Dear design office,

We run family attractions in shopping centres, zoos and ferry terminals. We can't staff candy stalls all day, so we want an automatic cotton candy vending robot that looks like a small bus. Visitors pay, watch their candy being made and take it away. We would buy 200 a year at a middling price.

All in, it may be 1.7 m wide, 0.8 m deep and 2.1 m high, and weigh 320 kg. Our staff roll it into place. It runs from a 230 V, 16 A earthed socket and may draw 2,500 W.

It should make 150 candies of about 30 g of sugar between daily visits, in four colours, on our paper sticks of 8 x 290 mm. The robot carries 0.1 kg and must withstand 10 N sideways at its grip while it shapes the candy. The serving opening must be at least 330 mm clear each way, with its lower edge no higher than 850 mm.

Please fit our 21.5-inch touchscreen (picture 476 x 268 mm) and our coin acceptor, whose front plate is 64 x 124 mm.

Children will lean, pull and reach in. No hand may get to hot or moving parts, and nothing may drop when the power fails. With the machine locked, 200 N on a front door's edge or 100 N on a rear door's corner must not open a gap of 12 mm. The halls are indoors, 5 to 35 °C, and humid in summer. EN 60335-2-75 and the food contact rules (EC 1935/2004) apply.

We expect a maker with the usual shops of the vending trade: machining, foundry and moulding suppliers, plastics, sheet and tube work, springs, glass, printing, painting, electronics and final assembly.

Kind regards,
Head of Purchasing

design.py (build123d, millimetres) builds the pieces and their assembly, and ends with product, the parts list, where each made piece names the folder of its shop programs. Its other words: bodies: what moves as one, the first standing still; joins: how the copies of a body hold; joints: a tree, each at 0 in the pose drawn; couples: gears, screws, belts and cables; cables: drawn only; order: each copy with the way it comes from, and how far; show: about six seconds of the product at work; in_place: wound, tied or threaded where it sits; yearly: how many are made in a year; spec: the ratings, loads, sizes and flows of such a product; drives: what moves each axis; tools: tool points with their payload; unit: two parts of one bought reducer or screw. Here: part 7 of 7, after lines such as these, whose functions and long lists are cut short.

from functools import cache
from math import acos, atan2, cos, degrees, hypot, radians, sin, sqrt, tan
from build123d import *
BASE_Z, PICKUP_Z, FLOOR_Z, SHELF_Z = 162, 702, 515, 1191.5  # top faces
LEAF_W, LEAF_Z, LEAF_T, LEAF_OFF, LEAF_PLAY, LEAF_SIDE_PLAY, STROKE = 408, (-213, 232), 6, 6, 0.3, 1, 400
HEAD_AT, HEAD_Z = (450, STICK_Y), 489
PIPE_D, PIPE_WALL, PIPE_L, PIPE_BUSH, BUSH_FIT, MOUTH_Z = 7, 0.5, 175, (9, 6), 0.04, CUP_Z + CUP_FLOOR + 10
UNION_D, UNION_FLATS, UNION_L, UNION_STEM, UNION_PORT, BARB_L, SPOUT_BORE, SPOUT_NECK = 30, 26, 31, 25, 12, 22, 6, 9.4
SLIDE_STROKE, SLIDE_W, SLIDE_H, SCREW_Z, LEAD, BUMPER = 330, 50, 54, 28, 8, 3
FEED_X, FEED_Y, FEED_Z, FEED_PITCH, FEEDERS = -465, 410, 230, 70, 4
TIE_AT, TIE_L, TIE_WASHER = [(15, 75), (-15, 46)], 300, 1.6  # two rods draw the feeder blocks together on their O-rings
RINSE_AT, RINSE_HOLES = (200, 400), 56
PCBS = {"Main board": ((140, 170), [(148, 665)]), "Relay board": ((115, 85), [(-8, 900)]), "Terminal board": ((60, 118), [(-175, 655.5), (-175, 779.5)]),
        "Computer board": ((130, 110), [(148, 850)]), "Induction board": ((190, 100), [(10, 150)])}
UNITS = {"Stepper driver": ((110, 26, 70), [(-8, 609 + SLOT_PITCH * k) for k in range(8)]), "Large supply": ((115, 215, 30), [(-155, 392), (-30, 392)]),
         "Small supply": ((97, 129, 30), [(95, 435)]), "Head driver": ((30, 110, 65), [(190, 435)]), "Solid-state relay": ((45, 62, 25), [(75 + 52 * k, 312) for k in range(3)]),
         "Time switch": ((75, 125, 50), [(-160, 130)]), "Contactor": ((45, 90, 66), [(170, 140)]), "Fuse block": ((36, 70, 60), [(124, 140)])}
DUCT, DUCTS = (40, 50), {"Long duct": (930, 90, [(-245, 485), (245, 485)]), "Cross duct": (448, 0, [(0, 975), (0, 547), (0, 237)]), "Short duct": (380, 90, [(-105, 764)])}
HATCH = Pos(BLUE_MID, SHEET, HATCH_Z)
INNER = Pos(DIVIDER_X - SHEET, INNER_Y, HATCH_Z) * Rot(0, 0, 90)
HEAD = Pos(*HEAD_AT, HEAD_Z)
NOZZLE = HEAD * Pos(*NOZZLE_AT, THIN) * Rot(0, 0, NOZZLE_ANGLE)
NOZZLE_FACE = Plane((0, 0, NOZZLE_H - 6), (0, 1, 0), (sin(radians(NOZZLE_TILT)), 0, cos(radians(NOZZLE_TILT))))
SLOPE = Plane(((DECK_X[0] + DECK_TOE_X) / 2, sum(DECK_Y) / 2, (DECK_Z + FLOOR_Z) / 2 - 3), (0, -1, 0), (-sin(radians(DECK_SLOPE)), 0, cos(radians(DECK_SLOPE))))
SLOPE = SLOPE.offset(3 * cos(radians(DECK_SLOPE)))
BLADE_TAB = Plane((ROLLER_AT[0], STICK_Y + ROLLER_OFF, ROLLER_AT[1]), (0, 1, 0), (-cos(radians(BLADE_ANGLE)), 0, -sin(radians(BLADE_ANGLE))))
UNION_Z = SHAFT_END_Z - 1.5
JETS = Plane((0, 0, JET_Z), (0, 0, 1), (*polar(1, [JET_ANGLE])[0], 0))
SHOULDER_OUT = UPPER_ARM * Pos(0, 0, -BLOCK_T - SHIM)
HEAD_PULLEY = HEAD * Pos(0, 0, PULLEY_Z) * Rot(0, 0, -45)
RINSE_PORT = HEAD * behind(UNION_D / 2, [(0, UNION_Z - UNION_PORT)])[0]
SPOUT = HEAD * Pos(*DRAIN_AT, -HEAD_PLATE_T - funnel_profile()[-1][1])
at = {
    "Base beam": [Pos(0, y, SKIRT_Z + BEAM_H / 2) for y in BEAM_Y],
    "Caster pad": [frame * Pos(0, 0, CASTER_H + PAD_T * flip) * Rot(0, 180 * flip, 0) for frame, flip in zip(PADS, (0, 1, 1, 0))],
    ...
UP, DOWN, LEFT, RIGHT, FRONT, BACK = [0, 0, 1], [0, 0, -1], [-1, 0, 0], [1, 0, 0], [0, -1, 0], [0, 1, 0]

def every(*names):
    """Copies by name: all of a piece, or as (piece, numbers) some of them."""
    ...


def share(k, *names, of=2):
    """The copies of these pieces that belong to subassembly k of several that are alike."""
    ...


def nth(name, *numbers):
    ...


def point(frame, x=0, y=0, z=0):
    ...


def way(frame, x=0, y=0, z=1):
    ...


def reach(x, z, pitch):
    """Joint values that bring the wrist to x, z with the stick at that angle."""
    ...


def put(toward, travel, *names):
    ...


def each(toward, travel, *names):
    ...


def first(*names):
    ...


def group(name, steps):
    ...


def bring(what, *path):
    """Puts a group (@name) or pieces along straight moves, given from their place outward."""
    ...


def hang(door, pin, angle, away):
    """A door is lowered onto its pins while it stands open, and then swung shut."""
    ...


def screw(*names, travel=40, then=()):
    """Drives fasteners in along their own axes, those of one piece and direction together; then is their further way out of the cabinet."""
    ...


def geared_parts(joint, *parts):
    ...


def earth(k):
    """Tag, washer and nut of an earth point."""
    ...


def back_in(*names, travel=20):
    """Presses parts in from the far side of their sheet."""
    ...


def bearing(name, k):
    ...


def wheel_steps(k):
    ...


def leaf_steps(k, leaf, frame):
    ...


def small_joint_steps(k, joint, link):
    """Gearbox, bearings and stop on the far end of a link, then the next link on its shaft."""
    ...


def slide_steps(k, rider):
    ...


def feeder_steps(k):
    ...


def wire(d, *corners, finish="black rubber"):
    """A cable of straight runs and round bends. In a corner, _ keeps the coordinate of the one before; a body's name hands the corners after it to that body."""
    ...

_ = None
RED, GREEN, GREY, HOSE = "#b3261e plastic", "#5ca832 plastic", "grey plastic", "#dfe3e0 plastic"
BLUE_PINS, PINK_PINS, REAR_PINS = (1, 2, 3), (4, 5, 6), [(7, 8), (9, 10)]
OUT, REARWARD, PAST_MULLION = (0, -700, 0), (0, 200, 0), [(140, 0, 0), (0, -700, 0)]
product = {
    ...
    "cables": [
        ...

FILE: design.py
        wire(6, (RINSE_AT[0] + 14, RINSE_AT[1] - 8, BASE_Z + 55), (_, _, RINSE_PORT.position.Z), (HEAD_AT[0], _, _), point(RINSE_PORT, z=16), finish=HOSE),
        wire(12, point(SPOUT, z=-BARB_L), (_, _, 300), finish=HOSE),
    ],
    "order": [
        # The body is welded
        first("Base plate"), put(DOWN, 60, "Base beam"), put(DOWN, 30, "Caster pad"), put(UP, 30, "Back wall"), *back_in(nth("Earth stud", 1, 2, 3, 4, 5)), put(FRONT, 460, "Divider"),
        *back_in("Lift stud"), put(RIGHT, 30, "Chamber floor"), group("chamber roof", [first("Chamber roof"), *back_in("Filter stud")]), bring("@chamber roof", (30, 0, 0)),
        *each(FRONT, 460, "Pickup floor", "Pickup roof", "Head rail", "Deck post", "Filter hood", "Bin comb", "Can stop"),
        group("shoulder box", [first("Shoulder box"), *screw("Shoulder nut")]), bring("@shoulder box", (0, -460, 0)),
        group("inner bracket", [first("Inner lift bracket"), *screw(*share(1, "Door lift nut"))]), bring("@inner bracket", (-500, 0, 0)),
        *[step for k in (0, 1) for step in (group(f"panel rail {k + 1}", [first(*share(k, "Panel rail")), *screw(*share(k, "Panel nut"))]), bring(f"@panel rail {k + 1}", (0, 150, 0)))],
        put(BACK, 150, "Air duct"), put(LEFT, 100, "Left wall"), put(RIGHT, 100, "Right wall"),
        put(UP, 30, "Roof"), put(FRONT, 30, "Front frame"), group("rear frame", [first("Rear frame"), put(FRONT, 30, "Post rib")]), bring("@rear frame", (0, 60, 0)),
        put(UP, 60, "Sign base"),
        group("nose", [first("Nose skirt"), put(UP, 20, nth("Nose ledge", 1)), put(UP, 50, "Nose waist"), put(UP, 20, nth("Nose ledge", 2)), put(UP, 30, "Nose wrap"),
                       put(FRONT, 20, nth("Nose cheek", 1)), put(BACK, 20, nth("Nose cheek", 2))]), bring("@nose", (-50, 0, 0)),
        put(LEFT, 200, nth("Hinge pin", *BLUE_PINS, *REAR_PINS[1])), put(RIGHT, 30, nth("Hinge pin", *PINK_PINS, *REAR_PINS[0])),
        # Casters and the body's trim
        put(DOWN, 30, "Caster fork", "Caster wheel"), *screw("Caster bolt"),
        *screw(nth("Lead bush", 8, 10)), *screw(nth("Lead bush", 7), travel=80, then=[REARWARD]), *screw(nth("Lead bush", 9), travel=80, then=[(0, 0, 150), REARWARD]),
        *screw(nth("Lead bush", 11, 12), then=PAST_MULLION), *screw(nth("Lead bush", 13, 14), then=[OUT]),
        *[bring([nth("Lead bush", 15 + k)], (0, -15, 0), (60 * hand, 0, 0), REARWARD) for k, hand in enumerate((1, -1))],
        *screw(nth("Lead bush", 17, 18), travel=15, then=[(40, 0, 0), OUT]), put(FRONT, 400, "Level sensor"),
        put(UP, 30, "Sign post"), *screw("Post screw"), put(UP, 30, "Roof guard", "Antenna"), *screw("Roof guard screw"),
        *each(RIGHT, 30, "Side plate", "Side waist light"), put(LEFT, 160, "Nose light"),
        *each(FRONT, 40, "Mirror body", "Mirror face", "Mirror arm face"), put(BACK, 30, "Mirror light"), *back_in("Door bumper"),
        put(BACK, 10, nth("Grommet", *range(1, 6))), put(RIGHT, 10, nth("Grommet", 6)), put(UP, 10, nth("Grommet", 7)), put(DOWN, 10, nth("Grommet", 8)),
        *screw(nth("Grommet", 9), travel=80, then=[REARWARD]), *screw(nth("Grommet", 10)), *screw(nth("Cable gland", 2), travel=20), put(UP, 50, "Mains plug"),
        put(LEFT, 50, "Stop switch", "Stop button"), bring("Stop switch nut", (60, 0, 0), OUT), bring([nth("Gland nut", 2)], (0, -30, 0), (0, 0, 400), (0, 200, 0)),
        *screw("Door switch", travel=20), *screw(nth("Earth screw", 1), then=[(100, 0, 0), OUT]), *screw(*earth(1), then=[(100, 0, 200), REARWARD]),
        *screw(*earth(4), then=[OUT]), *screw(*earth(5), then=[(-40, 0, 0), OUT]), *screw(*earth(6), *earth(7), then=[(0, 0, 200), REARWARD]), *screw(*earth(8), then=[OUT]),
        *each(RIGHT, 30, "Side gasket", "Side pane", "Side frame", "Side light"), *screw(nth("Side window screw", *range(1, 10), 12), travel=15, then=[(0, 0, -20), (-80, 0, 0), OUT]),
        *screw(nth("Side window screw", 10, 11), travel=80, then=[REARWARD]),
        # Rear bay
        group("panel", [first("Control panel"), *screw(nth("Earth screw", 3), *earth(3)), *each(BACK, 60, *DUCTS), put(BACK, 80, *UNITS), *screw("Unit screw", "Board spacer"), put(BACK, 60, *PCBS), *screw("Board screw"),
                        *screw("Mains cover post"), put(BACK, 20, "Mains cover"), *screw("Mains cover screw")]),
        bring("@panel", (0, 200, 0)), *screw("Panel screw"),
        put(BACK, 200, "Blower", "Lower blower"), *screw("Blower screw"), bring("Heater shutter", (-20, 0, 0), REARWARD), put(BACK, 200, "Heater fan"), *screw("Fan screw", travel=60, then=[(0, 200, 0)]), put(FRONT, 500, "Breaker"), *screw("Breaker screw"),
        # Spinning head, deck and bowl
        group("tray", [first("Drip tray"), put(UP, 60, "Air ring")]), group("pipe", [first("Sugar pipe"), put(UP, 10, "Pipe bush")]),
        group("head", [first("Head plate"), put(DOWN, 30, "Funnel"), put(DOWN, 10, "Drain spout"), *screw(nth("Earth screw", 2), *earth(2)), bring("@tray", (0, 0, 30)), put(UP, 70, "Head housing"), *screw("Housing screw"),
                       put(DOWN, 20, *bearing("Head", 1)), put(UP, 80, "Bearing spacer"), put(UP, 20, *bearing("Head", 2)), put(UP, 30, "Heater coil"), *screw("Coil screw"),
                       put(UP, 140, "Head shaft"), put(UP, 40, "Head stator", "Head rotor"), *screw("Head motor washer", "Head motor screw"),
                       put(DOWN, 40, "Head pulley", "Motor pulley"), put(way(HEAD_PULLEY, 1, 0, 0), 20, "Head pulley screw"), put(RIGHT, 20, "Motor pulley screw"), put(DOWN, 20, "Shaft nut"),
                       {"put": ["Belt-1"], "in_place": "wound"},  # it is slipped over the flanges with the motor slid in
                       bring("@pipe", (0, 0, PIPE_L + 5)), put(UP, 30, "Heat break"), put(UP, 30, "Head cup"), *screw(nth("Lock washer", 1, 2, 3, 4), "Cup screw"),
                       put(UP, 20, "Head cover"), *screw(nth("Lock washer", *range(5, 11)), "Cover bolt"),
                       put(UP, 130, "Nozzle block"), put(DOWN, 20, "Nozzle screw"), *screw("Nozzle fitting", travel=10), put(way(NOZZLE * NOZZLE_FACE.location), 20, "Nozzle tip"),
                       put(UP, 30, "Head sensor", "Head limiter"), put(DOWN, 20, "Head sensor nut"), put(DOWN, 40, "Union rotor", "Union body"), put(DOWN, 110, "Belt guard"), *screw("Guard screw"),
                       put(BACK, 20, "Rinse fitting")]),
        bring("Head mount", (0, 0, 170), OUT), *screw(*share(0, "Mount nut"), travel=60, then=[OUT]),
        bring("@head", (0, 0, 220), OUT), *screw(*share(1, "Mount nut"), travel=200, then=[OUT]),
        group("collar", [first("Collar"), *screw("Bowl nut")]),
        group("deck", [first("Deck"), bring("@collar", (0, 0, 30)), put(way(SLOPE.location, z=-1), 10, "Deck grille"), *screw("Grille screw")]),
        bring("@deck", (-3, 0, 0), (0, 0, 130), (-100, 0, 0), OUT), *screw("Deck screw", travel=110, then=[OUT]), bring("Bowl", (0, 0, 100), (-20, 0, 0), OUT), *screw("Bowl screw", then=[OUT]),
        # Inner door
        *leaf_steps(1, "Inner leaf", INNER), bring("@Inner leaf", (-16, 0, 0), OUT), *screw("Inner guide screw", then=[OUT]),
        put(FRONT, 150, *share(1, "Door lift", "Door lift rod")), *screw(*share(1, "Door lift screw")), *screw(*share(1, "Leaf switch", "Link screw"), travel=50, then=[OUT]),
        # Arm
        group("shoulder", [first("Shoulder block"), put(BACK, 50, *geared_parts("shoulder")), *screw("Shoulder gearbox screw"), put(FRONT, 50, *bearing("Shoulder", 1)),
                           put(FRONT, 50, *bearing("Shoulder", 2)), *each(FRONT, 40, "Seal sleeve", "Shoulder seal", nth("Stop pin", 1), nth("Home sensor", 1)),
                           put(BACK, 130, nth("Sensor nut", 1)), put(way(SHOULDER_OUT, 1, 0, 0), 60, "Shoulder key")]),
        bring("@shoulder", (0, -150, 0), (120, 0, 0), OUT), *screw("Shoulder block screw", travel=400),
        group("lid", [first("Shoulder lid"), *screw(nth("Cable gland", 1), nth("Gland nut", 1))]), bring("@lid", (60, 0, 0), (0, 0, 100), OUT), *screw("Lid screw", travel=60, then=[(0, 0, 100), OUT]),
        group("chuck", [first("Chuck"), *each(UP, 40, nth("Grip ring", 1, 2, 3))]),
        group("spindle", [first("Spindle bridge"), put(UP, 40, *bearing("Tail", 1)), put(UP, 20, *bearing("Spindle", 1)),
                          bring("@chuck", (0, 0, 40)), put(DOWN, 30, "Spindle stator", "Spindle rotor"), *screw(nth("Spindle motor screw", 1, 4), travel=12, then=[(0, -30, 0)]),
                          *screw(nth("Spindle motor screw", 2, 3), travel=12, then=[(0, 30, 0)]), put(BACK, 20, "Chuck screw"), put(DOWN, 40, "Spindle sleeve")]),
        group("arm", [first("Upper arm"), *small_joint_steps(0, "elbow", "Forearm"), *small_joint_steps(1, "wrist", "Wrist frame"),
                      bring("@spindle", (0, 0, 50)), *screw("Bridge screw", "Cable clip", "Clip screw")]),
        bring("@arm", (0, -120, 0), (0, 0, 150), (100, 0, 0), OUT), *each(FRONT, 400, "Shoulder washer", "Shoulder end screw", "Shoulder cap"),
        *screw(nth("Cap screw", 1, 2), travel=400), bring("Stick", (0, 0, 50), OUT),
        # Chamber roof
        group("blade", [first("Blade bracket"), put(FRONT, 60, "Blade"), *screw("Blade screw", "Blade nut"), put(BACK, 60, "Blade roller"), put(way(BLADE_TAB.location), 50, "Roller axle"),
                        *screw("Axle nut")]),
        bring("@blade", (0, 0, -60), OUT), *screw("Blade foot screw"), bring(["Chamber light", "Air filter", "Humidity sensor", nth("Optical sensor", 2)], (0, 0, -200), (-40, 0, 0), OUT),
        *screw("Ceiling screw", "Filter nut", travel=150, then=[(-40, 0, 0), OUT]),
        # Stick dispenser
        # The locating bearing is pressed into its block by its outer ring, and onto the roller by a sleeve on its inner ring; the floating block slides over the other
        group("roller block", [first("Roller block"), put(LEFT, 20, *bearing("Roller", 1))]),
        group("bin", [first("Left bin end"), *each(RIGHT, 20, "Bin wall", "Roller shroud", "Right bin end"), put(RIGHT, 520, "Trough"), put(RIGHT, 330, "Stick roller"),
                      bring("@roller block", (20, 0, 0)), put(LEFT, 20, *bearing("Roller", 2)), put(LEFT, 20, "Floating block"),
                      put(RIGHT, 30, "Roller motor", "Roller motor shaft"), *screw("Roller motor screw", "Roller block screw"), put(UP, 250, "Roller set screw")]),
        bring("@bin", (0, 0, 20), OUT), bring([nth("Optical sensor", 1)], (0, 0, 20), OUT), *screw("Bin foot screw"),
        group("push slide", slide_steps(0, "Push finger")), bring("@push slide", (0, 0, 10), (0, -40, 0), (0, 0, 5), OUT), *screw("Slide screw"),
        group("holder", [first("Stick holder"), put(RIGHT, 30, nth("Grip ring", 4))]),
        group("lift slide", [*slide_steps(1, "Swing bracket"), put(BACK, 40, *geared_parts("swing")), *screw("Swing gearbox screw"),
                             put(FRONT, 40, nth("Home sensor", 6)), *screw(nth("Sensor nut", 6), travel=80), bring("@holder", (0, -30, 0)), put(LEFT, 10, "Holder screw")]),
        bring("@lift slide", (100, 0, 0), (0, 0, -8), OUT), *screw("Lift stud nut", then=PAST_MULLION),
        # Sugar, water and the feet
        group("feeder row", [first(nth("Feeder block", 1)), put(RIGHT, 30, nth("Gallery ring", 1)),
                             *[step for k in range(2, FEEDERS + 1) for step in each(RIGHT, 30, nth("Feeder block", k), nth("Gallery ring", k))],
                             put(RIGHT, TIE_L, "Tie rod"), *screw("Tie washer", "Tie nut", "Hose nipple")]),
        group("rack", [first("Sugar rack"), bring("@feeder row", (0, -120, 0)), *[step for k in range(FEEDERS) for step in feeder_steps(k)]]),
        bring("@rack", (0, 0, 5), (10, 0, 0), OUT), *screw("Rack screw"), bring(["Water pump", "Air pump", "Rinse valve"], (0, 0, 5), (-10, 0, 0), OUT),
        *screw("Pump screw", "Rinse valve screw", travel=80, then=[(-10, 0, 0), OUT]),
        *[step for k in range(1, FEEDERS + 1) for step in (group(f"sugar bin {k}", [first(nth("Sugar bin", k)), put(DOWN, 20, nth("Bin valve", k), nth("Bin valve plug", k)), put(UP, 20, nth("Bin plug", k))]),
                                                            bring(f"@sugar bin {k}", (0, 0, 20), OUT))],
        put(FRONT, 400, "Cash box", "Water can", "Waste can"),
        *[step for k in range(1, 5) for step in (group(f"foot {k}", [first(nth("Levelling foot", k)), put(UP, 110, nth("Foot nut", k))]), bring(f"@foot {k}", (0, 0, -100)))],
        group("bay front", [first("Bay front"), *each(FRONT, 50, "Bay liner"), put(FRONT, 30, "Light curtain")]), bring("@bay front", (0, -60, 0)), *screw("Bay screw"),
        # The doors are welded, trimmed and hung
        group("pink door", [first("Pink face"), *each(BACK, 60, "Pink rim", "Window liner", "Card backing", "Blanking plate"), put(DOWN, 20, "Pink waist"), put(DOWN, 20, "Pink skirt"), put(BACK, 40, "Pink stile"),
                            put(RIGHT, 20, nth("Hinge socket", *PINK_PINS)), put(BACK, 30, nth("Hinge bolt", 2)), bring([nth("Earth stud", 7)], (0, 0, 15), REARWARD), *screw(*earth(10), nth("Lead bush", 4, 5, 6)),
                            *each(FRONT, 30, "Window gasket", "Window pane", "Window frame", "Window light"), *screw("Window screw"),
                            *each(FRONT, 30, "Screen bezel", "Screen light"), put(BACK, 60, "Screen"), *screw("Screen screw"), put(FRONT, 20, "Card spacer"), put(FRONT, 20, nth("Card plate", 2)), *screw(*share(1, "Card screw")),
                            put(FRONT, 20, "Awning post"), *screw("Awning post screw"), put(FRONT, 60, "Awning"), *screw("Awning screw"),
                            *each(FRONT, 60, "Badge body", "Badge face", "Pink waist light"), *wheel_steps(1), put(BACK, 30, nth("Door magnet", 2))]),
        hang("pink door", PINK_PINS[0], 90, -100),
        *leaf_steps(0, "Hatch leaf", HATCH),
        group("hatch bracket", [first("Hatch lift bracket"), *screw(*share(0, "Door lift nut"))]),
        group("blue door", [first("Blue face"), put(BACK, 60, "Blue rim"), bring("@hatch bracket", (0, 60, 0)), put(DOWN, 20, "Blue waist"), put(DOWN, 20, "Blue skirt"), put(BACK, 40, "Blue stile"),
                            put(LEFT, 20, nth("Hinge socket", *BLUE_PINS)), put(BACK, 30, nth("Hinge bolt", 1)), bring([nth("Earth stud", 6)], (0, 0, 15), REARWARD), *screw(*earth(9), nth("Lead bush", 1, 2, 3)),
                            put(FRONT, 30, "Blue panel"), bring("@Hatch leaf", (0, 60, 0)),
                            bring("Sill guide", (0, 0, -15), (0, 60, 0)), *screw("Hatch guide screw"),
                            put(BACK, 60, *share(0, "Door lift", "Door lift rod")), *screw(*share(0, "Door lift screw", "Leaf switch", "Link screw")),
                            *each(FRONT, 60, "Panel light", "Hatch light", "Nail inlay", "Plaque wall", "Plaque face", "Plaque bezel", "Blue waist light"),
                            put(FRONT, 130, "Coin acceptor", "Coin button"), *screw("Coin screw", "Coin nut"), put(FRONT, 80, "Lock", "Lock plug"), *screw("Lock screw"),
                            put(FRONT, 20, nth("Card plate", 1)), *screw(*share(0, "Card screw")), *wheel_steps(0), put(BACK, 30, nth("Door magnet", 1)),
                            put(BACK, 10, nth("Lock cam", 1)), *screw(nth("Cam screw", 1))]),
        hang("blue door", BLUE_PINS[0], -90, -150),
        *[step for k, toward in enumerate((RIGHT, LEFT)) for step in (
            group(f"rear door {k + 1}", [first(nth("Rear door", k + 1)), put(toward, 20, nth("Hinge socket", *REAR_PINS[k])), put(FRONT, 30, nth("Hinge bolt", k + 3), nth("Rear stile", k + 1)),
                                         *back_in(nth("Earth stud", k + 8)), *screw(*earth(k + 11), nth("Door magnet", k + 3)),
                                         put(BACK, 30, *share(k, "Rear lock", "Rear lock plug")),
                                         *screw(*share(k, "Rear lock screw")), put(FRONT, 10, nth("Lock cam", k + 2)), *screw(nth("Cam screw", k + 2))]),
            hang(f"rear door {k + 1}", REAR_PINS[k][0], -90 * toward[0], 60))],
        # On site; the front brackets go in between the wheels
        bring([nth("Floor bracket", 1)], (400, 0, 0), OUT), bring([nth("Floor bracket", 2)], (-500, 0, 0), OUT), put(BACK, 100, nth("Floor bracket", 3, 4)), *screw("Bracket bolt"),
    ],
    "show": [
        # The next stick is fetched while the arm lays its own over the bowl
        {"move": {**reach(90, 700, 45), "stick roller": 120, "stick push": SLIDE_STROKE, "head": -360}, "seconds": 0.8},
        {"move": {**reach(150, 730, 0), "stick push": 0, "stick lift": SLIDE_STROKE, "head": -1080}, "seconds": 0.7},
        # Floss is spun and wound on, colour after colour
        {"move": {"spindle": 720, "head": -3600, "sugar 1": -180, "sugar 2": -180, "swing": -90}, "seconds": 0.9, "steady": True},
        {"move": {**reach(140, 790, 5), "spindle": 1260, "head": -5400, "sugar 3": -180, "sugar 4": -180}, "seconds": 0.7, "steady": True},
        # Petals are pressed under the blade
        {"move": {**reach(60, 930, 15), "spindle": 1320, "head": -6120, "blade roller": 180}, "seconds": 0.8},
        {"move": {**reach(50, 770, 35), "spindle": 1380, "inner lift": STROKE}, "seconds": 0.7},
        # The candy goes into the pickup bay
        *[{"move": reach(*pose), "seconds": 0.4} for pose in ((60, 740, 95), (40, 790, 140), (-60, 880, 172), (-150, 900, 180))],
        {"move": {"hatch lift": STROKE}, "seconds": 0.6},
    ],
    "spec": {
        "grams": 284000,
        "volts": 230,
        "watts": 2500,
        "hot": {"Head cup-1": 180, "Heater coil-1": 90, "Induction board-1": 60, **dict.fromkeys(every("Heater fan", "Heater shutter"), 60)},  # all but the cup's are estimates
        "loads": [{"on": "Chuck-1", "newtons": 10, "way": LEFT}],
        "flows": [{"of": "water", "bar": 3, "in": point(NOZZLE, z=-14), "out": point(NOZZLE * NOZZLE_FACE.location, z=4), "bore": 1.5},
                  {"of": "water", "bar": 3, "in": point(RINSE_PORT, z=14), "out": point(HEAD * JETS.location, z=5.5), "bore": 0.4},  # the ring round the pipe is 0.5 wide
                  {"of": "air", "bar": 0.03, "in": point(HEAD, z=UNION_Z - UNION_L - BARB_L + 2), "out": point(HEAD, z=MOUTH_Z - 2), "bore": 5.5},
                  {"of": "air", "bar": 0.2, "in": point(at["Hose nipple"][0], z=18), "out": point(at["Hose nipple"][1], z=18), "bore": 6}],  # the gallery's proof pressure; the pump gives 0.03 at most
    },
}
